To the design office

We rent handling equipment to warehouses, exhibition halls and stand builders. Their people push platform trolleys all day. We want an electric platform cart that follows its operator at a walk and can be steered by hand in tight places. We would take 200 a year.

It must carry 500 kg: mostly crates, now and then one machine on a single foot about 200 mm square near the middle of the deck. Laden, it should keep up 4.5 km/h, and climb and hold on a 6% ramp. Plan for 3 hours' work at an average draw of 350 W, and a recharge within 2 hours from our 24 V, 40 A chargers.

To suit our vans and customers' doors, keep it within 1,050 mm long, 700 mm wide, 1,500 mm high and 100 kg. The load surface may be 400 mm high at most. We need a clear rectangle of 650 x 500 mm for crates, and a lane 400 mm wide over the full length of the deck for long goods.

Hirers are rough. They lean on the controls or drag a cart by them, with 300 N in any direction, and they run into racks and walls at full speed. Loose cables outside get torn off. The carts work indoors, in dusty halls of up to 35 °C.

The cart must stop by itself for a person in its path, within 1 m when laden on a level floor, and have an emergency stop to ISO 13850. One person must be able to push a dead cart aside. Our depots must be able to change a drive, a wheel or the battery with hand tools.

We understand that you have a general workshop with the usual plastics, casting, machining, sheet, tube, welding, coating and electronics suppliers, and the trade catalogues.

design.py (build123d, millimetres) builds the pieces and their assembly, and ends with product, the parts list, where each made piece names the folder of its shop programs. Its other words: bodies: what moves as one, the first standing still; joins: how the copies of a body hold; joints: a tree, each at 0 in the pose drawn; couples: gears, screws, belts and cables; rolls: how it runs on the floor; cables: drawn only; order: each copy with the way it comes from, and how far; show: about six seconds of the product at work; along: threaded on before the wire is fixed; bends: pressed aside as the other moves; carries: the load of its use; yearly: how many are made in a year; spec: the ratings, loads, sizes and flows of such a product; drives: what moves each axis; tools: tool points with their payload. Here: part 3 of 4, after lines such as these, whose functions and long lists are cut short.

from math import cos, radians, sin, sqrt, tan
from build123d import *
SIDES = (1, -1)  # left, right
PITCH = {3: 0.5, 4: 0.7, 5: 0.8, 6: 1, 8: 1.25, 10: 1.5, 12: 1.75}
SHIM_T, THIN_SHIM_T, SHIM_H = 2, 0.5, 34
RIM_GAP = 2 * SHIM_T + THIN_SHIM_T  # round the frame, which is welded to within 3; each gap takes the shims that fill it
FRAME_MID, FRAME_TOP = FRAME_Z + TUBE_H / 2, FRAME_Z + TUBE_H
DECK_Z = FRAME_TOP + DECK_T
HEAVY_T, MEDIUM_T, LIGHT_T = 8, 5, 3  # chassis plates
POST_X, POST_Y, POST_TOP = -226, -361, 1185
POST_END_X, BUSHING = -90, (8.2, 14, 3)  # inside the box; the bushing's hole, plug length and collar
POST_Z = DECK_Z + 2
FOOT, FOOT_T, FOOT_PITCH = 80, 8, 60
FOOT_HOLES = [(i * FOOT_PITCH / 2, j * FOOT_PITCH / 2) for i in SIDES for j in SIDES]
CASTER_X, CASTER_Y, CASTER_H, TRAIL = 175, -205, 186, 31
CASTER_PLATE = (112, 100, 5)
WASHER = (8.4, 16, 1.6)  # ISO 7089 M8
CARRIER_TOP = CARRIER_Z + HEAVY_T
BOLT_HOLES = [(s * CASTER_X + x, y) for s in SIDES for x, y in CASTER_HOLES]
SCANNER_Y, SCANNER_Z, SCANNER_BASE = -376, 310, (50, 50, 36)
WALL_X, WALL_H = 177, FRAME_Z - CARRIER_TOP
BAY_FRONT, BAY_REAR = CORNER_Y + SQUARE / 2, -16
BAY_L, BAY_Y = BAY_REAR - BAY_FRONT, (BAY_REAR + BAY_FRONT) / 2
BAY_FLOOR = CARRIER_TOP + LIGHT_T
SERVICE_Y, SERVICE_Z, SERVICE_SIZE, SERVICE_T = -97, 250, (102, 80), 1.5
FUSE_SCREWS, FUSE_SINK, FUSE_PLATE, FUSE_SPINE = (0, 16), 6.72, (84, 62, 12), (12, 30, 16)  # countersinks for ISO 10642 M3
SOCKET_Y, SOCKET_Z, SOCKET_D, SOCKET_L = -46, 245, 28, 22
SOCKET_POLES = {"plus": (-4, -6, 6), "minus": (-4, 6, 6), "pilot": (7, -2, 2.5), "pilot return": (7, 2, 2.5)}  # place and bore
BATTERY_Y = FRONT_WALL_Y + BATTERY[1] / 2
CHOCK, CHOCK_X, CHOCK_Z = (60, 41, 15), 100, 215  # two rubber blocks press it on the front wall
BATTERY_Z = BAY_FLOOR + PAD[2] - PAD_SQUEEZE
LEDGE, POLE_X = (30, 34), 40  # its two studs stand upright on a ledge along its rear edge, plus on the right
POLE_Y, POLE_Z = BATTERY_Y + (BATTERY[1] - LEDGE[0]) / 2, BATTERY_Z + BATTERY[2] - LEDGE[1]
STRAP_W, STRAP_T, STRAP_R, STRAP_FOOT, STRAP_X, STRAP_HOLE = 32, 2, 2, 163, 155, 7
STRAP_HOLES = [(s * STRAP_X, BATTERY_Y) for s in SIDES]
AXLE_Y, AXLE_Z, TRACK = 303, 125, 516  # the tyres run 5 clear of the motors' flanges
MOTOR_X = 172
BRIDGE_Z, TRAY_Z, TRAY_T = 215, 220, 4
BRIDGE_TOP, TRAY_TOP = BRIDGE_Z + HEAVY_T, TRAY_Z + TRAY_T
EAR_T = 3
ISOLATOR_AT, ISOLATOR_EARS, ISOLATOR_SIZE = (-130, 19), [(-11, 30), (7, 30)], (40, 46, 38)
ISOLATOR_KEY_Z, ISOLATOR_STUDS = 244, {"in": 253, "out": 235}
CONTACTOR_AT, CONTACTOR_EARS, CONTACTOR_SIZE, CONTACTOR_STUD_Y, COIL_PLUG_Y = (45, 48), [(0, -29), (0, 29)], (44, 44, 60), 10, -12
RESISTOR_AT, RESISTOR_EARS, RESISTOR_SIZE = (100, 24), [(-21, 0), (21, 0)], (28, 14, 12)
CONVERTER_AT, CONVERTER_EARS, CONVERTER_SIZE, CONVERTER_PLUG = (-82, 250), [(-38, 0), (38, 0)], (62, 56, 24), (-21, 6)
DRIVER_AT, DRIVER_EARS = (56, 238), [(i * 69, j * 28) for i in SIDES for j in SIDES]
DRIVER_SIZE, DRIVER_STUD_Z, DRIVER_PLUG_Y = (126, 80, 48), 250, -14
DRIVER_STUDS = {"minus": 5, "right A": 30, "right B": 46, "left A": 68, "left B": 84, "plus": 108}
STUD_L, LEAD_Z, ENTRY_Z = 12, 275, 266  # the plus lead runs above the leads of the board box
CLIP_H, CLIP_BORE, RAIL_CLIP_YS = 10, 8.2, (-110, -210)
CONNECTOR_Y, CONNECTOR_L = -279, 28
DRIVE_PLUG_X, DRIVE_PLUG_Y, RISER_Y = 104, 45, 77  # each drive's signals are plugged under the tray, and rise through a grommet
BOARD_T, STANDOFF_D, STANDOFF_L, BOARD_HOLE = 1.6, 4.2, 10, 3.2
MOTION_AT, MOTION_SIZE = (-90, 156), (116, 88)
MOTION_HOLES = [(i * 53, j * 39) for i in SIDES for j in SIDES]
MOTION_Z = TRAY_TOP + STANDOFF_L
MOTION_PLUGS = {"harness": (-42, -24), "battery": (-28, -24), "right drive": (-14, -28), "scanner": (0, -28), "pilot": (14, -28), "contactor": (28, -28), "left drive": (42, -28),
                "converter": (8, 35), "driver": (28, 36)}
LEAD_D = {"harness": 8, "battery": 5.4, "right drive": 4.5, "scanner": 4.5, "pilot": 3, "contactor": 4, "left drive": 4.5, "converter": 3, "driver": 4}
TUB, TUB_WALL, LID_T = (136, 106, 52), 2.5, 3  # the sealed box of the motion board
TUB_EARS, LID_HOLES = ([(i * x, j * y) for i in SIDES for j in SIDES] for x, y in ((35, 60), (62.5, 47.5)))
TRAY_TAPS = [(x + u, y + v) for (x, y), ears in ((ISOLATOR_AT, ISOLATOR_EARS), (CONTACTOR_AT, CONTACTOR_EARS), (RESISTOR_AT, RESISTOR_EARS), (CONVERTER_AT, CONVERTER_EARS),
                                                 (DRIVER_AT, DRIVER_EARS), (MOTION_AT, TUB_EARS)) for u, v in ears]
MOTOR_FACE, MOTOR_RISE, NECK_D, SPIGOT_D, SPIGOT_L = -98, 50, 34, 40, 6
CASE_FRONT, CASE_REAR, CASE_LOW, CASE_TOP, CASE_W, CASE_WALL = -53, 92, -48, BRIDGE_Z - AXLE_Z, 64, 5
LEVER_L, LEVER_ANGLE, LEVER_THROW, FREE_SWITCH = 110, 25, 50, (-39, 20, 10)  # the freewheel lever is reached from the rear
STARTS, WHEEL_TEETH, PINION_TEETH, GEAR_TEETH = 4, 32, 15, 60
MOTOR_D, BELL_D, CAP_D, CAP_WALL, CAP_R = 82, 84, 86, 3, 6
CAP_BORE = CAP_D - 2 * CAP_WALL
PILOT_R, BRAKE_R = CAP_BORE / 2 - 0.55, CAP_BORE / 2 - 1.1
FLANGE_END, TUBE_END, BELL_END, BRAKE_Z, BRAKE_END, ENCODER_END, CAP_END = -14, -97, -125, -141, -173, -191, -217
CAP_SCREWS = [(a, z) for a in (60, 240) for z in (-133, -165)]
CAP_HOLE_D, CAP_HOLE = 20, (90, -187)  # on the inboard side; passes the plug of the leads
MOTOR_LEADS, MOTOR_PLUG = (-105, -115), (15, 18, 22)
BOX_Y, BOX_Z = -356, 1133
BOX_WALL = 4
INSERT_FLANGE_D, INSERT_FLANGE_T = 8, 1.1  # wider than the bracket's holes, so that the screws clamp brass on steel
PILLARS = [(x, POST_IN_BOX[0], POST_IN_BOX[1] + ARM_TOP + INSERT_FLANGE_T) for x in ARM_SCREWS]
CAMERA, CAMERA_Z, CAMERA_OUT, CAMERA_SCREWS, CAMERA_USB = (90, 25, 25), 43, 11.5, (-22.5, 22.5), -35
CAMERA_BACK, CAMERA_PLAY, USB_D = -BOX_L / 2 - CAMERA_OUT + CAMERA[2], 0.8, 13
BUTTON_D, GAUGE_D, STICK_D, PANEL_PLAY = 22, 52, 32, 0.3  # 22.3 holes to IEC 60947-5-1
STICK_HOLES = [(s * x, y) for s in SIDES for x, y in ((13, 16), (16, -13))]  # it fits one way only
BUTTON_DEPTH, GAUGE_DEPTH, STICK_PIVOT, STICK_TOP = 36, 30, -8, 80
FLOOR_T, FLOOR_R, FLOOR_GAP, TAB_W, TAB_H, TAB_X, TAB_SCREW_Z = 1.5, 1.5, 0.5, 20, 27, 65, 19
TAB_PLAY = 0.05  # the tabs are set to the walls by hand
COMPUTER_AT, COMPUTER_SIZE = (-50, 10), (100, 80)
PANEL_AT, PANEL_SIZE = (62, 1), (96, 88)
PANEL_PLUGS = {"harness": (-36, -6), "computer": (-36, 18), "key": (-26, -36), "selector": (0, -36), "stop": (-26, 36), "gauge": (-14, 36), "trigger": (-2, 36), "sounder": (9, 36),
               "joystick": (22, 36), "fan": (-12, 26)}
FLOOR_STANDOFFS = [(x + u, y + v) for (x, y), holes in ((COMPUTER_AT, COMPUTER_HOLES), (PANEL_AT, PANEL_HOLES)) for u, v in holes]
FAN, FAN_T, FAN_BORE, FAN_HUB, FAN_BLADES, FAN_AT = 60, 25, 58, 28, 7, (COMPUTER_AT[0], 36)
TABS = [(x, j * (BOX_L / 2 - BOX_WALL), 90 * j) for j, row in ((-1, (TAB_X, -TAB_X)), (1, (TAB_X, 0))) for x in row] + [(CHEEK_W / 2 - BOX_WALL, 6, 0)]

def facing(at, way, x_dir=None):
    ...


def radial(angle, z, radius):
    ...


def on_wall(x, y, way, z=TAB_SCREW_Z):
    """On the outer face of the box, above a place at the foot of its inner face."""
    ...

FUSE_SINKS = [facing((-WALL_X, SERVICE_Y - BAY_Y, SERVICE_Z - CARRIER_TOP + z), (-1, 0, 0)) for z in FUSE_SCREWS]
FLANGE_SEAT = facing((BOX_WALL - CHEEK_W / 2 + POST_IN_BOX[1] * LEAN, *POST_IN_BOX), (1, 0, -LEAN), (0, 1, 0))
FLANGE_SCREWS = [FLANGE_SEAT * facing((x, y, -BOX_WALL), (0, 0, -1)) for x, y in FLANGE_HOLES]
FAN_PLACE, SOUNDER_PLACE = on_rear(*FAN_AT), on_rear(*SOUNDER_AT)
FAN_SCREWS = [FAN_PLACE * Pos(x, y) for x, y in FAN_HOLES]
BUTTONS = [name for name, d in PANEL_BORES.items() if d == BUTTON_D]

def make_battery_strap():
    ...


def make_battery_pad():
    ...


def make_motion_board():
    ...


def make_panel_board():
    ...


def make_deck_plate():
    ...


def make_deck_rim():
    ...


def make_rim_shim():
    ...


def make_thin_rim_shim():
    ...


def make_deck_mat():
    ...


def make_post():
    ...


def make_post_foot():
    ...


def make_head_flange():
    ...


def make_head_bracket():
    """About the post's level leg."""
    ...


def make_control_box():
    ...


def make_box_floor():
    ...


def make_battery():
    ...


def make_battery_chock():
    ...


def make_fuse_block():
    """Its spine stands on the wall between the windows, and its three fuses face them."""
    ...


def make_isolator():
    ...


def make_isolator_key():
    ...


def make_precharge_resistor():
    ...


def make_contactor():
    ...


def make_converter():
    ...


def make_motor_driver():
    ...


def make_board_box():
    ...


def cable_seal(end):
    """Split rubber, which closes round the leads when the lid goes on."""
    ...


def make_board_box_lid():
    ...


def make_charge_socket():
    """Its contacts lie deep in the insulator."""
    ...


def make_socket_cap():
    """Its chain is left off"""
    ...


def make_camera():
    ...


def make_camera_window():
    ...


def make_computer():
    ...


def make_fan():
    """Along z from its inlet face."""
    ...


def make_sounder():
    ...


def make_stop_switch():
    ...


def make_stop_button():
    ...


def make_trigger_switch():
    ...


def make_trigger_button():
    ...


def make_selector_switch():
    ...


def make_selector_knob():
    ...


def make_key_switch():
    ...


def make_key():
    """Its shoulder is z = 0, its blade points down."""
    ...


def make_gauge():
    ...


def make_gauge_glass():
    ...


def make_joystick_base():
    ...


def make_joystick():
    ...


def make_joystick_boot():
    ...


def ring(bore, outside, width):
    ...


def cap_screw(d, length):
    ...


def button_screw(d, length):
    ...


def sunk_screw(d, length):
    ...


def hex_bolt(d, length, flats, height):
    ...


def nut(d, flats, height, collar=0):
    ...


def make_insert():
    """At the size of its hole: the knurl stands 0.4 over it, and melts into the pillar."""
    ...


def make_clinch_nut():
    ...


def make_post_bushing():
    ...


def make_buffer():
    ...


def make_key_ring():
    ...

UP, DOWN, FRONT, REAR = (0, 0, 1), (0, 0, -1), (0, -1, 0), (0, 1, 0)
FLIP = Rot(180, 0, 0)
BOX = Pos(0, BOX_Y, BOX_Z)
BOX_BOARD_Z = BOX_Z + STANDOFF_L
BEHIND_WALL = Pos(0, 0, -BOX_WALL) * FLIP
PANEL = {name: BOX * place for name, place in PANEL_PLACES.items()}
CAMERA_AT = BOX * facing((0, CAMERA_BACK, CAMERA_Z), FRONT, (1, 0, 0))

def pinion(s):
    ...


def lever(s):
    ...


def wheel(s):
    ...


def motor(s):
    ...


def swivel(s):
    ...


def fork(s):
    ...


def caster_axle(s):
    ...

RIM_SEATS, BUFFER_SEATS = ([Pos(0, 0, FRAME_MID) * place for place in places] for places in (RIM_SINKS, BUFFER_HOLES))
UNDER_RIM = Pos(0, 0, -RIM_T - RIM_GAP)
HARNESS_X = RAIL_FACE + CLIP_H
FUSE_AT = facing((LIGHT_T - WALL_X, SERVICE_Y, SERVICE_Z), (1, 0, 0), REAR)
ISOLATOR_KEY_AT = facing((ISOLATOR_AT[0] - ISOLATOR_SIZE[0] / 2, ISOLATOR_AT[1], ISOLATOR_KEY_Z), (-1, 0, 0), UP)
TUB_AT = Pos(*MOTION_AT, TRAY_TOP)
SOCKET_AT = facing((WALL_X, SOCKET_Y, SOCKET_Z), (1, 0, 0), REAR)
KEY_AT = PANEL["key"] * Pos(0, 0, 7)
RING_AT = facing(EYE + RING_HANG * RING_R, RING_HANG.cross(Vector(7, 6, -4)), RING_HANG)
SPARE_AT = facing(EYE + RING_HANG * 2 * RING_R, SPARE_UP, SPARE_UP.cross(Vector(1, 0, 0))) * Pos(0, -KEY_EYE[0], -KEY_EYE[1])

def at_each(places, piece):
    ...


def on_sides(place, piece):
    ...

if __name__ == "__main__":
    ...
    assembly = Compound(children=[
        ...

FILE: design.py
        *at_each([Pos(x, CASTER_Y + y, CASTER_H - CASTER_PLATE[2]) * FLIP for x, y in BOLT_HOLES], ring(*WASHER)),  # Caster washer
        *at_each([Location((x, CASTER_Y + y, CASTER_H - CASTER_PLATE[2] - WASHER[2]), 30) * FLIP for x, y in BOLT_HOLES], hex_bolt(8, 20, 13, 5.3)),  # Caster screw

        Pos(0, BATTERY_Y, BAY_FLOOR) * make_battery_pad(),  # Battery pad-1
        Pos(0, BATTERY_Y, BATTERY_Z) * make_battery(),  # Battery-1
        *on_sides(lambda s: Pos(s * CHOCK_X, BAY_REAR - LIGHT_T, CHOCK_Z), make_battery_chock()),  # Battery chock
        Pos(0, BATTERY_Y, BAY_FLOOR) * make_battery_strap(),  # Battery strap-1
        *at_each([Pos(x, y, BAY_FLOOR + STRAP_T) for x, y in STRAP_HOLES], cap_screw(6, 12)),  # Strap screw, thread lock
        SOCKET_AT * make_charge_socket(),  # Charging socket-1
        SOCKET_AT * make_socket_cap(),  # Socket cap-1
        SOCKET_AT * Pos(0, 0, -LIGHT_T) * FLIP * nut(SOCKET_D, 33, 5),  # Socket nut-1
        FUSE_AT * make_fuse_block(),  # Main fuse-1
        *at_each([Pos(0, BAY_Y, CARRIER_TOP) * place for place in FUSE_SINKS], sunk_screw(3, 10)),  # Fuse screw, thread lock
        Pos(*ISOLATOR_AT, TRAY_TOP) * make_isolator(),  # Battery isolator-1
        ISOLATOR_KEY_AT * make_isolator_key(),  # Isolator key-1
        Pos(*RESISTOR_AT, TRAY_TOP) * make_precharge_resistor(),  # Precharge resistor-1
        Pos(*CONTACTOR_AT, TRAY_TOP) * make_contactor(),  # Contactor-1
        Pos(*CONVERTER_AT, TRAY_TOP) * make_converter(),  # Converter-1
        Pos(*DRIVER_AT, TRAY_TOP) * make_motor_driver(),  # Motor driver-1
        TUB_AT * make_board_box(),  # Board box-1
        TUB_AT * cable_seal(-1),  # Front cable seal-1
        TUB_AT * cable_seal(1),  # Rear cable seal-1
        *at_each([Pos(x, y, TRAY_TOP + EAR_T) for x, y in TRAY_TAPS], button_screw(4, 8)),  # Tray screw, nylon patch
        *at_each([BOX * Pos(x, y) for x, y in FLOOR_STANDOFFS], ring(3, STANDOFF_D, STANDOFF_L)),  # Standoff
        Pos(*MOTION_AT, MOTION_Z) * make_motion_board(),  # Motion board-1
        *at_each([place * Pos(x, y, STANDOFF_L + BOARD_T) for place, holes in ((TUB_AT, MOTION_HOLES), (BOX, FLOOR_STANDOFFS)) for x, y in holes], button_screw(3, 8)),  # Board screw
        TUB_AT * Pos(0, 0, TUB[2]) * make_board_box_lid(),  # Board box lid-1
        *at_each([TUB_AT * Pos(x, y, TUB[2] + LID_T) for x, y in LID_HOLES], button_screw(3, 8)),  # Lid screw

        Pos(0, 0, FRAME_TOP) * make_deck_plate(),  # Deck plate-1
        Pos(0, 0, FRAME_MID) * make_deck_rim(),  # Deck rim-1
        Pos(0, 0, DECK_Z) * make_deck_mat(),  # Deck mat-1
        *at_each([p * UNDER_RIM * Pos(0, 0, z) for z in (0, RIM_GAP - SHIM_T) for p in RIM_SEATS + BUFFER_SEATS], make_rim_shim()),  # Rim shim
        *at_each([p * UNDER_RIM * Pos(0, 0, SHIM_T) for p in RIM_SEATS + BUFFER_SEATS], make_thin_rim_shim()),  # Thin rim shim
        *at_each(RIM_SEATS, sunk_screw(5, 16)),  # Rim screw
        *at_each(BUFFER_SEATS, make_buffer()),  # Rear buffer
        Pos(POST_X, POST_Y, POST_Z) * make_post(),  # Post-1
        Pos(POST_X, POST_Y, DECK_Z) * make_post_foot(),  # Post foot-1
        BOX * FLANGE_SEAT * make_head_flange(),  # Head flange-1
        Pos(0, POST_Y, POST_TOP) * make_head_bracket(),  # Head bracket-1
        facing((POST_END_X, POST_Y, POST_TOP), (1, 0, 0)) * make_post_bushing(),  # Post bushing-1
        *at_each([Pos(POST_X + x, POST_Y + y, DECK_Z + FOOT_T) for x, y in FOOT_HOLES], button_screw(8, 25)),  # Foot screw

        BOX * make_control_box(),  # Control box-1
        *at_each([BOX * place for place in FLANGE_SCREWS], button_screw(5, 10)),  # Flange screw
        *at_each([BOX * Pos(at) * FLIP for at in PILLARS], make_insert()),  # Pillar insert
        *at_each([BOX * Pos(at) * Pos(0, 0, -INSERT_FLANGE_T - MEDIUM_T) * FLIP for at in PILLARS], button_screw(5, 12)),  # Pillar screw
        BOX * make_box_floor(),  # Box floor-1
        *at_each([BOX * on_wall(*tab) * Pos(0, 0, -BOX_WALL - TAB_PLAY - FLOOR_T) * FLIP for tab in TABS], make_clinch_nut()),  # Clinch nut
        *at_each([BOX * on_wall(*tab) for tab in TABS], button_screw(3, 8)),  # Floor screw
        BOX * Pos(*COMPUTER_AT, STANDOFF_L) * make_computer(),  # Vision computer-1
        BOX * Pos(*PANEL_AT, STANDOFF_L) * make_panel_board(),  # Panel board-1
        CAMERA_AT * make_camera(),  # Camera-1
        CAMERA_AT * Pos(0, 0, CAMERA[2] - 2.5) * make_camera_window(),  # Camera window-1
        *at_each([CAMERA_AT * Pos(x, 0, -FLOOR_T) * FLIP for x in CAMERA_SCREWS], button_screw(3, 6)),  # Camera screw, thread lock
        PANEL["stop"] * make_stop_switch(),  # Emergency stop switch-1
        PANEL["stop"] * make_stop_button(),  # Emergency stop button-1
        PANEL["trigger"] * make_trigger_switch(),  # Trigger switch-1
        PANEL["trigger"] * make_trigger_button(),  # Trigger button-1
        PANEL["selector"] * make_selector_switch(),  # Selector switch-1
        PANEL["selector"] * make_selector_knob(),  # Selector knob-1

        PANEL["key"] * make_key_switch(),  # Key switch-1
        *at_each([KEY_AT, SPARE_AT], make_key()),  # Key
        RING_AT * make_key_ring(),  # Key ring-1
        BOX * SOUNDER_PLACE * make_sounder(),  # Sounder-1
        *at_each([place * BEHIND_WALL for place in [PANEL[name] for name in BUTTONS] + [BOX * SOUNDER_PLACE]], nut(BUTTON_D, 25, 4)),  # Panel nut
        BOX * FAN_PLACE * BEHIND_WALL * make_fan(),  # Fan-1
        *at_each([BOX * place for place in FAN_SCREWS], button_screw(4, 35)),  # Fan screw
        *at_each([BOX * place * BEHIND_WALL * Pos(0, 0, FAN_T) for place in FAN_SCREWS], nut(4, 7, 3.2, 1.8)),  # Fan nut
        PANEL["gauge"] * make_gauge(),  # Battery gauge-1
        PANEL["gauge"] * make_gauge_glass(),  # Gauge glass-1
        PANEL["gauge"] * BEHIND_WALL * ring(GAUGE_D, GAUGE_D + 8, 6),  # Gauge nut-1
        PANEL["joystick"] * make_joystick_base(),  # Joystick base-1
        PANEL["joystick"] * make_joystick(),  # Joystick-1
        PANEL["joystick"] * make_joystick_boot(),  # Joystick boot-1
        *at_each([PANEL["joystick"] * Pos(x, y) * BEHIND_WALL for x, y in STICK_HOLES], button_screw(3, 8)),  # Joystick screw
    ])


# ---- The product

YELLOW, BLACK = "#f7b500 paint", "#222426 paint"
STEEL, STRONG_STEEL = "mild steel S235", "structural steel S355"
GEARMOTOR = ("right-angle gearmotor: permanent-magnet DC motor 24 V 450 W, 3400 rpm, 1.26 N m, with suppression capacitors, plug and a grooved tail shaft, "
             "on an oil-filled worm and spur gearbox 32:1 with freewheel lever and switch")
BRAKE = "spring-applied brake 24 V 12 W, 2 N m, for a 15 mm square hub"
ENCODER = "incremental encoder 5 V, 256 lines, open collector"
DRIVE_WHEEL = "drive wheel 250 x 80, foam-filled tyre on a split alloy rim, steel hub with 20 mm keyed bore"
SCANNER = "2D laser scanner 24 V 3 W, 8 m, with two self-tested stop outputs (OSSD, PNP, 100 mA), a slow field output and a field select input, IP65"
CHARGE_SOCKET = "charging socket 50 A, M28, two shrouded female poles and two pilot contacts"
ISOLATOR = "battery isolator switch 48 V 200 A, quarter turn with detents"
ENCLOSURE = "flanged enclosure 136 x 106 x 52, IP65, with M3 inserts and two split cable seals"
STOP = "emergency stop button 22 mm, latching, two normally closed contacts, 10 A"
TRIGGER = "push button switch 22 mm, spring return, lit by a green LED lamp 24 V 0.4 W"
SELECTOR = "rotary selector switch 22 mm, two detents, two contacts"
JOYSTICK = "two-axis Hall joystick 3.3 V, two opposed outputs an axis, sprung to centre"
SIDE_NAMES, RINGS = ("left", "right"), ("inner", "outer")


def made(name, material, finish):
    return {name: {"folder": name.lower().replace(" ", "_"), "material": material, "finish": finish}}


def bought(name, what, finish=None, material=None, grams=None, **more):
    return {name: {key: value for key, value in dict(bought=what, finish=finish, material=material, grams=grams, **more).items() if value is not None}}


def thread(male, d, start, end, pitch=None):
    return {"male": male, "d": d, "pitch": pitch or PITCH[d], "from": list(start), "to": list(end)}


def panel_thread(d, depth=18):
    return [thread(True, d, (0, 0, 0), (0, 0, -depth), 1.5)]


def nut_thread(d, height):
    return [thread(False, d, (0, 0, 0), (0, 0, height), 1.5)]


def cap_threads(front):
    return [thread(False, 3, radial(a, z, PILOT_R if front else BRAKE_R).position, radial(a, z, CAP_BORE / 2 - 8).position) for a, z in CAP_SCREWS if (z > BRAKE_Z) == front]


def copies(name, last, first=1):
    return [f"{name}-{k}" for k in range(first, last + 1)]


def of_side(k, *names, each=1):
    """The copies on the left (k = 0) or on the right (k = 1)."""
    return [copy for name in names for copy in copies(name, (k + 1) * each, k * each + 1)]


def put(names, way=None, travel=None, **more):
    step = {"put": [names] if isinstance(names, str) else names, **more}
    return step | ({"from": list(way), "travel": travel} if way else {})


def group(name, *steps):
    return {"group": name, "steps": list(steps)}


def way_out(place):
    return tuple(Plane(place).z_dir)


def cable(d, colour, *corners):
    """A lead along straight runs, bent to three and a bit diameters at each corner."""
    points = [Vector(c) for c in corners]
    ways = [(b - a).normalized() for a, b in zip(points, points[1:])]
    through = [(points[0], ways[0])]
    for corner, before, after in zip(points[1:], ways, ways[1:]):
        reach = 3.2 * d * tan(radians(before.get_angle(after)) / 2)
        through += [(corner - before * reach, before), (corner + after * reach, after)]
    through.append((points[-1], ways[-1]))
    kept = [through[0]] + [b for a, b in zip(through, through[1:]) if (b[0] - a[0]).length > 1]
    return {"d": d, "finish": f"{colour} rubber", "through": [["frame", [round(v, 2) for v in p], [round(v, 3) for v in w]] for p, w in kept]}


def lane(name, y, z=ENTRY_Z, dx=0):
    """A point in line with a plug of the motion board."""
    return MOTION_AT[0] + MOTION_PLUGS[name][0] + dx, y, z


def to_board(name, dx=0):
    """Through the board box's seal, and down to the plug."""
    return [lane(name, MOTION_AT[1] + MOTION_PLUGS[name][1], z, dx) for z in (ENTRY_Z, MOTION_Z + BOARD_T)]


def board_lead(name, *corners):
    return cable(LEAD_D[name], "black" if name == "harness" else "grey", *corners, *to_board(name))


def panel_plug(name, z=BOX_BOARD_Z + BOARD_T):
    return PANEL_AT[0] + PANEL_PLUGS[name][0], BOX_Y + PANEL_AT[1] + PANEL_PLUGS[name][1], z


def fuse_outlet(z, y=SERVICE_Y + FUSE_PLATE[0] / 2):
    return FUSE_X, y, z


def isolator_stud(name, x=ISOLATOR_AT[0] + ISOLATOR_SIZE[0] / 2 + STUD_L):
    return x, ISOLATOR_AT[1], ISOLATOR_STUDS[name]


def contactor_stud(s, x=None):
    return x or CONTACTOR_AT[0] + s * (CONTACTOR_SIZE[0] / 2 + STUD_L), CONTACTOR_AT[1] + CONTACTOR_STUD_Y, LEAD_Z


def socket_pole(name, x=WALL_X - SOCKET_L):
    return x, SOCKET_Y + SOCKET_POLES[name][0], SOCKET_Z + SOCKET_POLES[name][1]


def driver_stud(name, y=DRIVER_AT[1] - DRIVER_SIZE[1] / 2 - STUD_L, z=DRIVER_STUD_Z):
    return DRIVER_STUDS[name], y, z


def motor_lead(s, z, name):
    x, y, top = s * MOTOR_X, AXLE_Y + MOTOR_FACE + z, AXLE_Z + MOTOR_RISE + BELL_D / 2 + MOTOR_PLUG[0]
    return cable(4.5, "red" if name.endswith("A") else "black", (x, y, top), (x, y, DRIVER_STUD_Z), driver_stud(name, y), driver_stud(name))


def signal_leads(s, name):
    """From encoder, brake and freewheel switch to the drive's connector, and on to the board."""
    y, z, level = AXLE_Y + MOTOR_FACE + CAP_HOLE[1], AXLE_Z + MOTOR_RISE, TRAY_Z - CLIP_H
    switch_x, switch_z = s * (MOTOR_X - (CASE_W + FREE_SWITCH[2]) / 2), AXLE_Z + FREE_SWITCH[1]
    starts = ([(s * (MOTOR_X - 24), AXLE_Y + MOTOR_FACE + BRAKE_END, z + 2), (s * (MOTOR_X - 24), y, z + 2)], [(s * (MOTOR_X - 19), y, z - 2)],
              [(switch_x, AXLE_Y + FREE_SWITCH[0] - 7, switch_z), (switch_x, y, switch_z)])
    leads = []
    for k, start in enumerate(starts):
        x = s * (DRIVE_PLUG_X + 4 - 4 * k)
        leads.append(cable(2.5, "grey", *start, (x, y, start[-1][2]), (x, y, level), (x, DRIVE_PLUG_Y - CONNECTOR_L / 2, level)))
    x = s * DRIVE_PLUG_X
    across = [lane(name, RISER_Y)] * (lane(name, RISER_Y)[0] != x)
    return leads + [board_lead(name, (x, DRIVE_PLUG_Y + CONNECTOR_L / 2, level), (x, RISER_Y, level), (x, RISER_Y, ENTRY_Z), *across)]


def precharge_lead(s):
    """From the resistor to one of the contactor's studs."""
    x, y, top = RESISTOR_AT[0] - 8 * s, RESISTOR_AT[1], TRAY_TOP + RESISTOR_SIZE[2]
    (stud_x, stud_y, _), level = contactor_stud(s), 254 + 3 * s
    stud_x -= 2.5 * s
    front = [(x, y - 18, level), (stud_x, y - 18, level)] if s < 0 else [(stud_x, y + 12, level)]
    return cable(2, "red", (x, y, top), (x, y, level), *front, (stud_x, stud_y, level), (stud_x, stud_y, LEAD_Z - 3))


def panel_lead(name, level, depth=BUTTON_DEPTH):
    start = (PANEL[name] * Pos(0, 0, -depth)).position
    below = start - Plane(PANEL[name]).z_dir * (start.Z - level) / Plane(PANEL[name]).z_dir.Z
    return cable(2.5, "black", start, below, panel_plug(name, level), panel_plug(name))


def fan_lead():
    """Three cores, from the fan's side level to above their plug."""
    start = (BOX * FAN_PLACE * Pos(FAN / 2, -5, -BOX_WALL - FAN_T / 2)).position
    x, (_, y, z) = start.X + 16, panel_plug("fan", start.Z)
    return cable(2.5, "black", start, (x, start.Y, z), (x, y, z), panel_plug("fan", z), panel_plug("fan"))


def sounder_lead(s):
    """One of its two cores, from its back level to above their plug."""
    start = (BOX * SOUNDER_PLACE * Pos(0, 0, -BUTTON_DEPTH)).position + (3 * s, 0, 0)
    (x, y, low), across, z = panel_plug("sounder"), start.Y - 9 + 1.5 * s, start.Z
    return cable(1.5, "black" if s > 0 else "red", start, (start.X, across, z), (x + s, across, z), (x + s, y, z), (x + s, y, low))


FUSE_X, FUSE_TOP = LIGHT_T - WALL_X + FUSE_SPINE[2] + FUSE_PLATE[2] / 2, SERVICE_Z + FUSE_PLATE[1] / 2
LUG_Z, BOW_Z = POLE_Z + 4, FUSE_TOP + 24  # the plus lead bows up between its lug and the fuse block
MINUS_X, MINUS_Y, MINUS_Z = -60, -38, ISOLATOR_STUDS["in"]
COIL_Y, CONVERTER_Y, DRIVER_Y = CONTACTOR_AT[1] + COIL_PLUG_Y, CONVERTER_AT[1] + CONVERTER_PLUG[0], DRIVER_AT[1] + DRIVER_PLUG_Y
COMPUTER_X, COMPUTER_Y, COMPUTER_Z = COMPUTER_AT[0], BOX_Y + COMPUTER_AT[1], BOX_BOARD_Z + BOARD_T

# Rails and their leads:
#   24 V 120 A peak: battery > 80 A fuse > contactor > driver > isolator > battery in 10 mm2; each channel (60 A peak) > its motor's plug in 4 mm2.
#     The battery's leads are fine-stranded. The plus lead is bolted to the fuse block on the bench, and its lug goes on the battery from above, last of all.
#     The 220 ohm resistor across the contactor keeps the driver's capacitors charged, and passes 0.13 A at most.
#   Charger 40 A: socket > 50 A fuse > battery in 6 mm2. Its plug bridges the pilot contacts, which hold the contactor off without software.
#   24 V 3 A: battery > 5 A blade fuse > motion board (4 A fuse) > harness > key switch > back as the keyed rail, for both boards, gauge, converter, scanner and the driver's logic.
#   24 V 1.5 A: keyed rail > first contact of the emergency stop > first stop relay > the contactor coil and both brakes (0.5 A each), each switched low by the motion board.
#   24 V 10 mA: keyed rail > second contact of the emergency stop > second stop relay > the driver's enable input.
#   24 V 30 mA, twice: each stop output of the scanner > the coil of one stop relay, on the motion board; a lead that is broken or grounded drops it.
#     The motion board reads both contacts of the emergency stop, the force-guided back contacts of both relays, and the contactor's auxiliary contact.
#   24 V 5 mA: keyed rail > second contact of the selector > harness > the scanner's field select: under the joystick its stop field ends at the deck's edge.
#   24 V 50 mA: keyed rail > sounder and the trigger's lamp, each switched low by the panel board.
#   12 V 2 A: converter > motion board > harness > panel board > vision computer and fan; the camera takes 5 V from the computer over USB.
#   5 V and 3.3 V: made on each board, for the gates of the three switches, encoders, freewheel switches and the scanner's slow field (inputs of the motion board),
#     and for joystick, trigger, selector and the fan's tachometer (inputs of the panel board).
#   CAN joins panel board, motion board and driver; a serial line joins panel board and computer.
# No two plugs of a board are alike. The harness parts under the deck's front, so that post and deck cover come off.
# The leads in the box are 150 longer than drawn, so that its floor can be lowered and unplugged
CABLES = [
    cable(7, "red", (-POLE_X - 6, POLE_Y, LUG_Z), (-80, POLE_Y, LUG_Z), (-112, POLE_Y, BOW_Z), (FUSE_X, POLE_Y, BOW_Z), (FUSE_X, POLE_Y, FUSE_TOP)),
    cable(7, "red", fuse_outlet(LEAD_Z), fuse_outlet(LEAD_Z, -30), (-20, -30, LEAD_Z), contactor_stud(-1, -20), contactor_stud(-1)),
    cable(7, "red", contactor_stud(1), contactor_stud(1, DRIVER_STUDS["plus"]), driver_stud("plus", 115, LEAD_Z), driver_stud("plus", 160), driver_stud("plus")),
    cable(7, "black", (POLE_X, POLE_Y + 6, LUG_Z), (POLE_X, MINUS_Y, LUG_Z), (-10, MINUS_Y, MINUS_Z), (MINUS_X, MINUS_Y, MINUS_Z), isolator_stud("in", MINUS_X), isolator_stud("in")),
    cable(7, "black", isolator_stud("out"), isolator_stud("out", DRIVER_STUDS["minus"]), driver_stud("minus", 115, ISOLATOR_STUDS["out"]), driver_stud("minus", 160), driver_stud("minus")),
    precharge_lead(1), precharge_lead(-1),
    cable(5.5, "red", socket_pole("plus"), socket_pole("plus", 100), (40, -32, 228), fuse_outlet(228, -32), fuse_outlet(228)),
    cable(5.5, "black", socket_pole("minus"), socket_pole("minus", 130), (102, SOCKET_Y + SOCKET_POLES["minus"][0], LUG_Z + 2), (76, POLE_Y, LUG_Z + 2), (POLE_X + 6, POLE_Y, LUG_Z)),
    board_lead("pilot", socket_pole("pilot"), socket_pole("pilot", 135), (135, -20, 256), (135, 5, 256), (100, 5, ENTRY_Z), lane("pilot", 5)),
    motor_lead(1, MOTOR_LEADS[0], "left B"), motor_lead(1, MOTOR_LEADS[1], "left A"),
    motor_lead(-1, MOTOR_LEADS[0], "right A"), motor_lead(-1, MOTOR_LEADS[1], "right B"),
    *signal_leads(1, "left drive"), *signal_leads(-1, "right drive"),
    cable(2.5, "red", fuse_outlet(ENTRY_Z), fuse_outlet(ENTRY_Z, -20), lane("battery", 20, dx=-1.4), *to_board("battery", -1.4)),
    cable(2.5, "black", (-100.5, ISOLATOR_AT[1] + 3, ISOLATOR_STUDS["out"]), (-100.5, 54, ISOLATOR_STUDS["out"]), lane("battery", 54, dx=1.4), *to_board("battery", 1.4)),
    board_lead("contactor", (CONTACTOR_AT[0] - CONTACTOR_SIZE[0] / 2 - 5, COIL_Y, ENTRY_Z), lane("contactor", COIL_Y)),
    board_lead("converter", lane("converter", CONVERTER_Y, TRAY_TOP + CONVERTER_SIZE[2] + CONVERTER_PLUG[1]), lane("converter", CONVERTER_Y)),
    board_lead("driver", (DRIVER_AT[0] - DRIVER_SIZE[0] / 2 - 5, DRIVER_Y, ENTRY_Z), lane("driver", DRIVER_Y)),
    board_lead("scanner", (0, SCANNER_Y + SCANNER_BASE[1] / 2, 296), (0, -320, 296), (-HARNESS_X, -320, FRAME_MID), (-HARNESS_X, -80, FRAME_MID), (-HARNESS_X, -30, ENTRY_Z),
               (-HARNESS_X, -5, ENTRY_Z), lane("scanner", -5)),
    board_lead("harness", (HARNESS_X, CONNECTOR_Y + CONNECTOR_L / 2, FRAME_MID), (HARNESS_X, -66, FRAME_MID), (HARNESS_X, -20, 285), lane("harness", 40, 280), lane("harness", 80)),
    cable(8, "black", (HARNESS_X, CONNECTOR_Y - CONNECTOR_L / 2, FRAME_MID), (HARNESS_X, -304, FRAME_MID), (-134, -324, FRAME_MID), (-134, POST_Y, FRAME_MID), (POST_X, POST_Y, FRAME_MID),
          (POST_X, POST_Y, POST_TOP - 40), (POST_X + 40, POST_Y, POST_TOP), panel_plug("harness", POST_TOP), panel_plug("harness")),
    panel_lead("stop", 1208), panel_lead("joystick", 1204), panel_lead("gauge", 1203, GAUGE_DEPTH), panel_lead("trigger", 1200), panel_lead("key", 1166), panel_lead("selector", 1164),
    fan_lead(), sounder_lead(1), sounder_lead(-1),
    cable(3, "grey", panel_plug("computer"), panel_plug("computer", 1165), (COMPUTER_X + 44, panel_plug("computer")[1], 1165), (COMPUTER_X + 44, panel_plug("computer")[1], COMPUTER_Z + 10)),
    cable(4, "black", (CAMERA_USB, BOX_Y + CAMERA_BACK, BOX_Z + CAMERA_Z), (CAMERA_USB, BOX_Y + CAMERA_BACK + 14, BOX_Z + CAMERA_Z), (CAMERA_USB, COMPUTER_Y - 52, COMPUTER_Z + 8),
          (CAMERA_USB, COMPUTER_Y - 40, COMPUTER_Z + 8)),
]


def drive_steps(k):
    """The gearmotor takes its brake, encoder and cover on the bench."""
    s, side = SIDES[k], SIDE_NAMES[k]
    one = lambda *names: of_side(k, *names)
    cap_screws = of_side(k, "Brake cover screw", each=4)
    return group(f"{side} drive", put(one(*GEARMOTOR_PIECES) + of_side(k, *GEARMOTOR_PAIRS, each=2)),
                 put(one("Brake hub"), FRONT, 60), put(one("Brake hub clip"), UP, 50), put(one("Brake", "Brake disc"), FRONT, 60), put(of_side(k, "Brake screw", each=3), FRONT, 65),
                 put(one("Encoder", "Encoder disc"), FRONT, 30), put(of_side(k, "Encoder screw", each=2), FRONT, 30), put(one("Encoder set screw, nylon patch"), DOWN, 50),
                 put(one("Brake cover"), FRONT, 80), put(one("Lead grommet"), (-s, 0, 0), 20),
                 *[put(cap_screws[2 * n:2 * n + 2], way_out(motor(s) * radial(*CAP_SCREWS[2 * n], 0)), 60) for n in (0, 1)])


def running_gear_steps(k):
    s, side = SIDES[k], SIDE_NAMES[k]
    out, across = (s, 0, 0), Plane(caster_axle(s)).z_dir
    one = lambda *names: of_side(k, *names)
    rings = lambda n: [f"Caster bearing {ring_name} ring-{2 * k + n + 1}" for ring_name in RINGS]
    washers = of_side(k, "Caster washer", each=4)
    return [
        put(f"@{side} drive", DOWN, 160), put(of_side(k, "Gearbox screw", each=4), DOWN, 160), put(one("Support washer"), out, 100),
        put(one("Hub key"), path=[[0, 15, 0], [s * 90, 0, 0]]), put(one("Tyre", "Wheel rim", "Wheel inner rim", "Wheel hub"), out, 100), put(one("Hub washer"), out, 70), put(one("Hub nut"), out, 70),
        put(one("Caster plate", "Caster fork"), DOWN, 200), *[put(washers[2 * n:2 * n + 2], path=[[0, 0, -4], [SIDES[n] * 12, 0, 0], [0, 0, -200]]) for n in (0, 1)],
        put(of_side(k, "Caster screw", each=4), DOWN, 200),
        group(f"{side} caster wheel", put(one("Caster wheel", "Caster tread")), put(rings(0), across, 20), put(one("Caster sleeve"), -across, 50), put(rings(1), -across, 20)),
        put(f"@{side} caster wheel", DOWN, 200), put(of_side(k, "Caster spacer", each=2), DOWN, 120), put(one("Caster axle"), across, 180),
        put(one("Caster nut"), path=[list(-across * 20), [0, 0, -120]]),
    ]


def device_steps(name, parts, nuts):
    way = Vector(way_out(PANEL[name]))
    return [put(parts, tuple(way), 90), put(nuts, path=[list(-way * 36), [0, 0, -110]])]


GEARMOTOR_PIECES = ["Gear case", "Gear case lid", "Oil plug", "Output seal", "Input seal", "Output shaft", "Output gear", "Pinion shaft", "Worm wheel", "Worm", "Motor coupling", "Freewheel lever", "Freewheel seal",
                    "Freewheel switch", "Motor stator", "Motor rotor", "Motor flange", "Motor brush bell", "Motor plug"] + [f"Motor {end} bearing {ring_name} ring" for end in ("front", "tail") for ring_name in RINGS]
GEARMOTOR_PAIRS = ["Motor brush"] + [f"{shaft} bearing {ring_name} ring" for shaft in ("Output", "Pinion", "Worm") for ring_name in RINGS]
CHASSIS = ["Rail", "Cross tube", "Outrigger", "Tube cap", "Buffer cap", "Hanger", "Corner post", "Skid", "Post plate", "Post boss", "Scanner plate", "Caster carrier", "Gusset", "Wall stiffener",
           "Front wall", "Battery tray", "Electronics tray", "Axle bridge", "Motor bracket"]
WELDS = [("Post plate-1", other) for other in copies("Post boss", 4) + copies("Gusset", 6, 5)] + [("Rail-2", gusset) for gusset in copies("Gusset", 6, 5)] + [
    ("Post plate-1", "Rail-2"), ("Scanner plate-1", "Cross tube-1"), ("Front wall-1", "Caster carrier-1"), ("Battery tray-1", "Caster carrier-1"),
    ("Electronics tray-1", "Battery tray-1"), ("Electronics tray-1", "Axle bridge-1"), ("Deck rim-1", "Deck plate-1"), ("Post-1", "Post foot-1"), ("Post-1", "Head flange-1"),
    ("Post-1", "Head bracket-1")]
for k, rail in enumerate(copies("Rail", 2)):
    post, hanger, bracket, skid, stiffener = of_side(k, "Corner post", "Hanger", "Motor bracket", "Skid", "Wall stiffener")
    outriggers, gussets = of_side(k, "Outrigger", each=2), of_side(k, "Gusset", each=2)
    WELDS += [(rail, other) for other in copies("Cross tube", 3) + outriggers + [f"Tube cap-{k + 1}", f"Buffer cap-{k + 1}", post, hanger, bracket, stiffener, "Battery tray-1"]]
    WELDS += [(tube, f"Tube cap-{3 + 2 * k + n}") for n, tube in enumerate(outriggers)] + [("Caster carrier-1", other) for other in gussets + [post, stiffener]]
    WELDS += [(post, "Front wall-1"), (post, gussets[0]), (hanger, "Electronics tray-1"), (bracket, "Axle bridge-1"), (bracket, "Cross tube-3")]
    WELDS += [("Battery tray-1", other) for other in (skid, stiffener, gussets[1])]

BODIES, JOINS, JOINTS, COUPLES, DRIVES = {"frame": ["Rail-1"]}, [[a, b, "weld"] for a, b in WELDS], [], [], []
for k, (s, side) in enumerate(zip(SIDES, SIDE_NAMES)):
    one, two = (lambda name: f"{name}-{k + 1}"), (lambda name: of_side(k, name, each=2))
    BODIES[f"{side} wheel"] = of_side(k, "Output shaft", "Output gear", "Support washer", "Hub key", "Tyre", "Wheel rim", "Wheel inner rim", "Wheel hub", "Hub washer", "Hub nut") + two("Output bearing inner ring")
    BODIES[f"{side} pinion"] = of_side(k, "Pinion shaft", "Worm wheel") + two("Pinion bearing inner ring")
    BODIES[f"{side} motor"] = (of_side(k, "Motor rotor", "Motor coupling", "Worm", "Motor front bearing inner ring", "Motor tail bearing inner ring", "Brake disc", "Brake hub", "Brake hub clip",
                                       "Encoder disc", "Encoder set screw, nylon patch") + two("Worm bearing inner ring"))
    BODIES[f"{side} freewheel"] = of_side(k, "Freewheel lever", "Freewheel seal")
    BODIES[f"{side} caster swivel"] = of_side(k, "Caster fork", "Caster axle", "Caster nut", "Caster sleeve") + two("Caster spacer") + two("Caster bearing inner ring")
    BODIES[f"{side} caster wheel"] = of_side(k, "Caster wheel", "Caster tread") + two("Caster bearing outer ring")
    for name, on, place, axis in (("wheel", "frame", wheel(s), (1, 0, 0)), ("pinion", "frame", pinion(s), (1, 0, 0)), ("motor", "frame", motor(s), REAR),
                                  ("caster swivel", "frame", swivel(s), UP), ("caster wheel", f"{side} caster swivel", caster_axle(s), Plane(fork(s)).x_dir)):
        JOINTS.append({"name": f"{side} {name}", "type": "hinge", "on": on, "moves": f"{side} {name}", "at": list(place.position), "axis": list(axis)})
    JOINTS.append({"name": f"{side} freewheel", "type": "hinge", "on": "frame", "moves": f"{side} freewheel", "at": list(lever(s).position), "axis": [1, 0, 0], "range": [-LEVER_THROW, 0],
                   "holds_by": [one("Gear case"), one("Freewheel lever")]})
    COUPLES += [{"follows": f"{side} pinion", "drive": f"{side} wheel", "ratio": -GEAR_TEETH / PINION_TEETH, "between": [one("Pinion shaft"), one("Output gear")], "unit": True},
                {"follows": f"{side} motor", "drive": f"{side} pinion", "ratio": WHEEL_TEETH / STARTS, "between": [one("Worm"), one("Worm wheel")], "unit": True}]
    DRIVES.append({"joint": f"{side} wheel", "by": [one("Motor stator"), one("Motor rotor")], "rated": 33, "peak": 80, "speed": 636, "brake": True})
    JOINS += [[ring_copy, one("Caster wheel"), "press"] for ring_copy in two("Caster bearing outer ring")]
    JOINS += [[one("Lead grommet"), one("Brake cover"), "press"], [one("Tray grommet"), "Electronics tray-1", "press"], [one("Drive connector"), "Electronics tray-1", "glue"]]
    JOINS += [[clip, f"Rail-{2 - k}", "glue"] for clip in two("Cable clip")] + [[one("Brake hub clip"), one("Motor rotor"), "snap"]]
JOINS += [[held, "Box floor-1", "press"] for held in copies("Standoff", len(FLOOR_STANDOFFS)) + copies("Clinch nut", len(TABS))]
JOINS += [[insert, "Control box-1", "press"] for insert in copies("Pillar insert", len(PILLARS))] + [["Harness connector-1", "Rail-2", "glue"]]
JOINS += [[chock, "Battery tray-1", "glue"] for chock in copies("Battery chock", 2)]
JOINS += [["Deck mat-1", "Deck plate-1", "glue"], ["Battery pad-1", "Battery tray-1", "glue"], ["Post bushing-1", "Post-1", "press"],
          ["Grommet-1", "Rail-2", "press"], ["Key ring-1", "Key-1", "linked"], ["Key ring-1", "Key-2", "linked"]]

# The load presses the deck plate on the frame; the screws in its rim and in the post's foot keep it there
JOINS += [["Deck plate-1", tube, "rests"] for tube in copies("Rail", 2) + copies("Cross tube", 3) + copies("Outrigger", 4)]

BODIES |= {"joystick": ["Joystick-1"], "stop": ["Emergency stop button-1"], "trigger": ["Trigger button-1"], "selector": ["Selector knob-1"], "isolator": ["Isolator key-1"]}
JOINTS += [
    {"name": "joystick", "type": "ball", "on": "frame", "moves": "joystick", "at": list((PANEL["joystick"] * Pos(0, 0, STICK_PIVOT)).position), "axis": list(UP),
     "range": [-20, 20], "holds_by": ["Joystick base-1", "Joystick-1"]},
    {"name": "stop", "type": "slide", "on": "frame", "moves": "stop", "at": list(PANEL["stop"].position), "axis": list(UP), "range": [-4, 0],
     "holds_by": ["Emergency stop switch-1", "Emergency stop button-1"]},
    {"name": "trigger", "type": "slide", "on": "frame", "moves": "trigger", "at": list(PANEL["trigger"].position), "axis": list(way_out(PANEL["trigger"])), "range": [-2, 0],
     "holds_by": ["Trigger switch-1", "Trigger button-1"]},
    {"name": "selector", "type": "hinge", "on": "frame", "moves": "selector", "at": list(PANEL["selector"].position), "axis": list(way_out(PANEL["selector"])), "range": [-45, 0],
     "holds_by": ["Selector switch-1", "Selector knob-1"]},
    {"name": "isolator", "type": "hinge", "on": "frame", "moves": "isolator", "at": list(ISOLATOR_KEY_AT.position), "axis": list(way_out(ISOLATOR_KEY_AT)), "range": [0, 90],
     "holds_by": ["Battery isolator-1", "Isolator key-1"]},
]

REAR_OUT = Vector(way_out(FAN_PLACE))
ORDER = [
    # The chassis is MIG-welded in a jig, from the casters up: tubes, gussets and post all round, sheets in stitches.
    # Before coating, the deck cover is set on its chassis by the post's bosses, and the tube caps are spotted through its rim; the two stay a pair.
    # Screws without a locknut go in with medium thread lock; those that touch polycarbonate, which it would crack, are bought with a nylon patch.
    group("post seat", put("Post plate-1"), put(copies("Post boss", 4), UP, 20)),
    group("battery bay", put("Battery tray-1"), put(copies("Skid", 2), DOWN, 20), put("Caster carrier-1", DOWN, 40), put(copies("Corner post", 2), UP, 100), put("Front wall-1", UP, 100),
          put(copies("Wall stiffener", 2), UP, 100), put(copies("Gusset", 4), UP, 100)),
    group("deck frame", put("Rail-1"), put(copies("Cross tube", 3), (-1, 0, 0), 20), put("Rail-2", (-1, 0, 0), 20), put(copies("Outrigger", 4), UP, 50), put(copies("Tube cap", 6), UP, 50),
          put(copies("Buffer cap", 2), UP, 50), put("@post seat", DOWN, 60), put(copies("Gusset", 6, 5), UP, 50), put("Scanner plate-1", DOWN, 30)),
    put("@battery bay"), put("Electronics tray-1", UP, 90), put("Axle bridge-1", REAR, 100), put(copies("Hanger", 2) + copies("Motor bracket", 2), UP, 80), put("@deck frame", UP, 60),
    put("Grommet-1", path=[[30, 0, 0], [0, 0, 60]]), put(copies("Tray grommet", 2), UP, 120), put(copies("Drive connector", 2), DOWN, 60),
    put(copies("Cable clip", 2) + ["Harness connector-1"], path=[[10, 0, 0], [0, 0, 60]]), put(copies("Cable clip", 4, 3), path=[[-10, 0, 0], [0, 0, 60]]),
    put(["Laser scanner-1", "Scanner window-1", "Scanner cap-1"], DOWN, 140), put(copies("Scanner screw, nylon patch", 4), DOWN, 140),
    drive_steps(0), drive_steps(1), put("Bumper-1", DOWN, 100), *running_gear_steps(0), *running_gear_steps(1),
    put("Charging socket-1", (1, 0, 0), 160), put("Socket cap-1", (1, 0, 0), 160), put("Socket nut-1", path=[[-36, 0, 0], [0, 0, 110]]),
    put("Main fuse-1", path=[[40, 0, 0], [0, 0, 120]]), put(copies("Fuse screw, thread lock", 2), (-1, 0, 0), 140),
    put("Service cover-1", path=[[-10, 0, 0], [-130, 0, 0]]), put(copies("Service screw, thread lock", 2), (-1, 0, 0), 140),
    put(["Battery isolator-1", "Isolator key-1"], path=[[0, 0, 10], [20, 20, 0], [0, 0, 110]]), put(["Contactor-1", "Precharge resistor-1", "Converter-1", "Motor driver-1"], UP, 120),
    put(["Board box-1", "Front cable seal-1", "Rear cable seal-1"], UP, 120), put(copies("Tray screw, nylon patch", len(TRAY_TAPS)), UP, 120),
    put("Motion board-1", UP, 120), put(copies("Board screw", 4), UP, 120), put("Board box lid-1", UP, 120), put(copies("Lid screw", 4), UP, 120),
    put("Battery pad-1", UP, 140), put("Battery-1", UP, 140), put(copies("Battery chock", 2), UP, 140), put("Battery strap-1", UP, 140), put(copies("Strap screw, thread lock", 2), UP, 140),
    group("deck cover", put("Deck plate-1"), put("Deck rim-1", DOWN, 20), put("Deck mat-1", UP, 20)),
    put("@deck cover", UP, 60), put(copies("Rim shim", 8), DOWN, 38), put(copies("Rim shim", 16, 9), DOWN, 38), put(copies("Thin rim shim", 8), DOWN, 38),
    put(copies("Rim screw", 2), FRONT, 30), put(copies("Rim screw", 4, 3), (1, 0, 0), 30), put(copies("Rim screw", 6, 5), (-1, 0, 0), 30), put(copies("Rear buffer", 2), REAR, 30),
    group("post", put("Post-1"), put("Post foot-1", DOWN, 20), put("Head flange-1", (1, 0, 0), 50), put("Head bracket-1", (1, 0, 0), 50)),
    put("@post", UP, 30), put(copies("Foot screw", 4), UP, 40), put("Post bushing-1", path=[[20, 0, 0], [0, 0, 50]]),
    group("box", put("Control box-1"), put(copies("Pillar insert", 2), DOWN, 90),
          *device_steps("gauge", ["Battery gauge-1", "Gauge glass-1"], "Gauge nut-1"), *device_steps("joystick", ["Joystick base-1", "Joystick-1", "Joystick boot-1"], copies("Joystick screw", 4)),
          *device_steps("stop", ["Emergency stop switch-1", "Emergency stop button-1"], "Panel nut-1"), *device_steps("trigger", ["Trigger switch-1", "Trigger button-1"], "Panel nut-2"),
          *device_steps("selector", ["Selector switch-1", "Selector knob-1"], "Panel nut-4"), *device_steps("key", ["Key switch-1", "Key-1", "Key-2"], "Panel nut-3"),
          put("Key ring-1", in_place="opened"), put("Sounder-1", REAR_OUT, 50), put("Panel nut-5", path=[list(-REAR_OUT * 36), [0, 0, -70]]),
          put("Fan-1", path=[list(-REAR_OUT * 5), [0, 0, -80]]), put(copies("Fan screw", 4), REAR_OUT, 40), put(copies("Fan nut", 4), -REAR_OUT, 15)),
    put("@box", UP, 120), put(copies("Flange screw", 4), way_out(FLANGE_SCREWS[0]), 20), put(copies("Pillar screw", 2), DOWN, 90),
    group("box floor", put("Box floor-1"), put(copies("Standoff", len(FLOOR_STANDOFFS)), DOWN, 20),
          *[put(f"Clinch nut-{n + 1}", -Vector(way_out(on_wall(*tab))), 10) for n, tab in enumerate(TABS)], put(["Camera-1", "Camera window-1"], FRONT, 30),
          put(copies("Camera screw, thread lock", 2), REAR, 20), put(["Vision computer-1", "Panel board-1"], UP, 30), put(copies("Board screw", 12, 5), UP, 40)),
    put("@box floor", DOWN, 70), *[put(f"Floor screw-{n + 1}", way_out(on_wall(*tab)), 40) for n, tab in enumerate(TABS)],
]

DARK = "blackened steel"
PIECES = {}
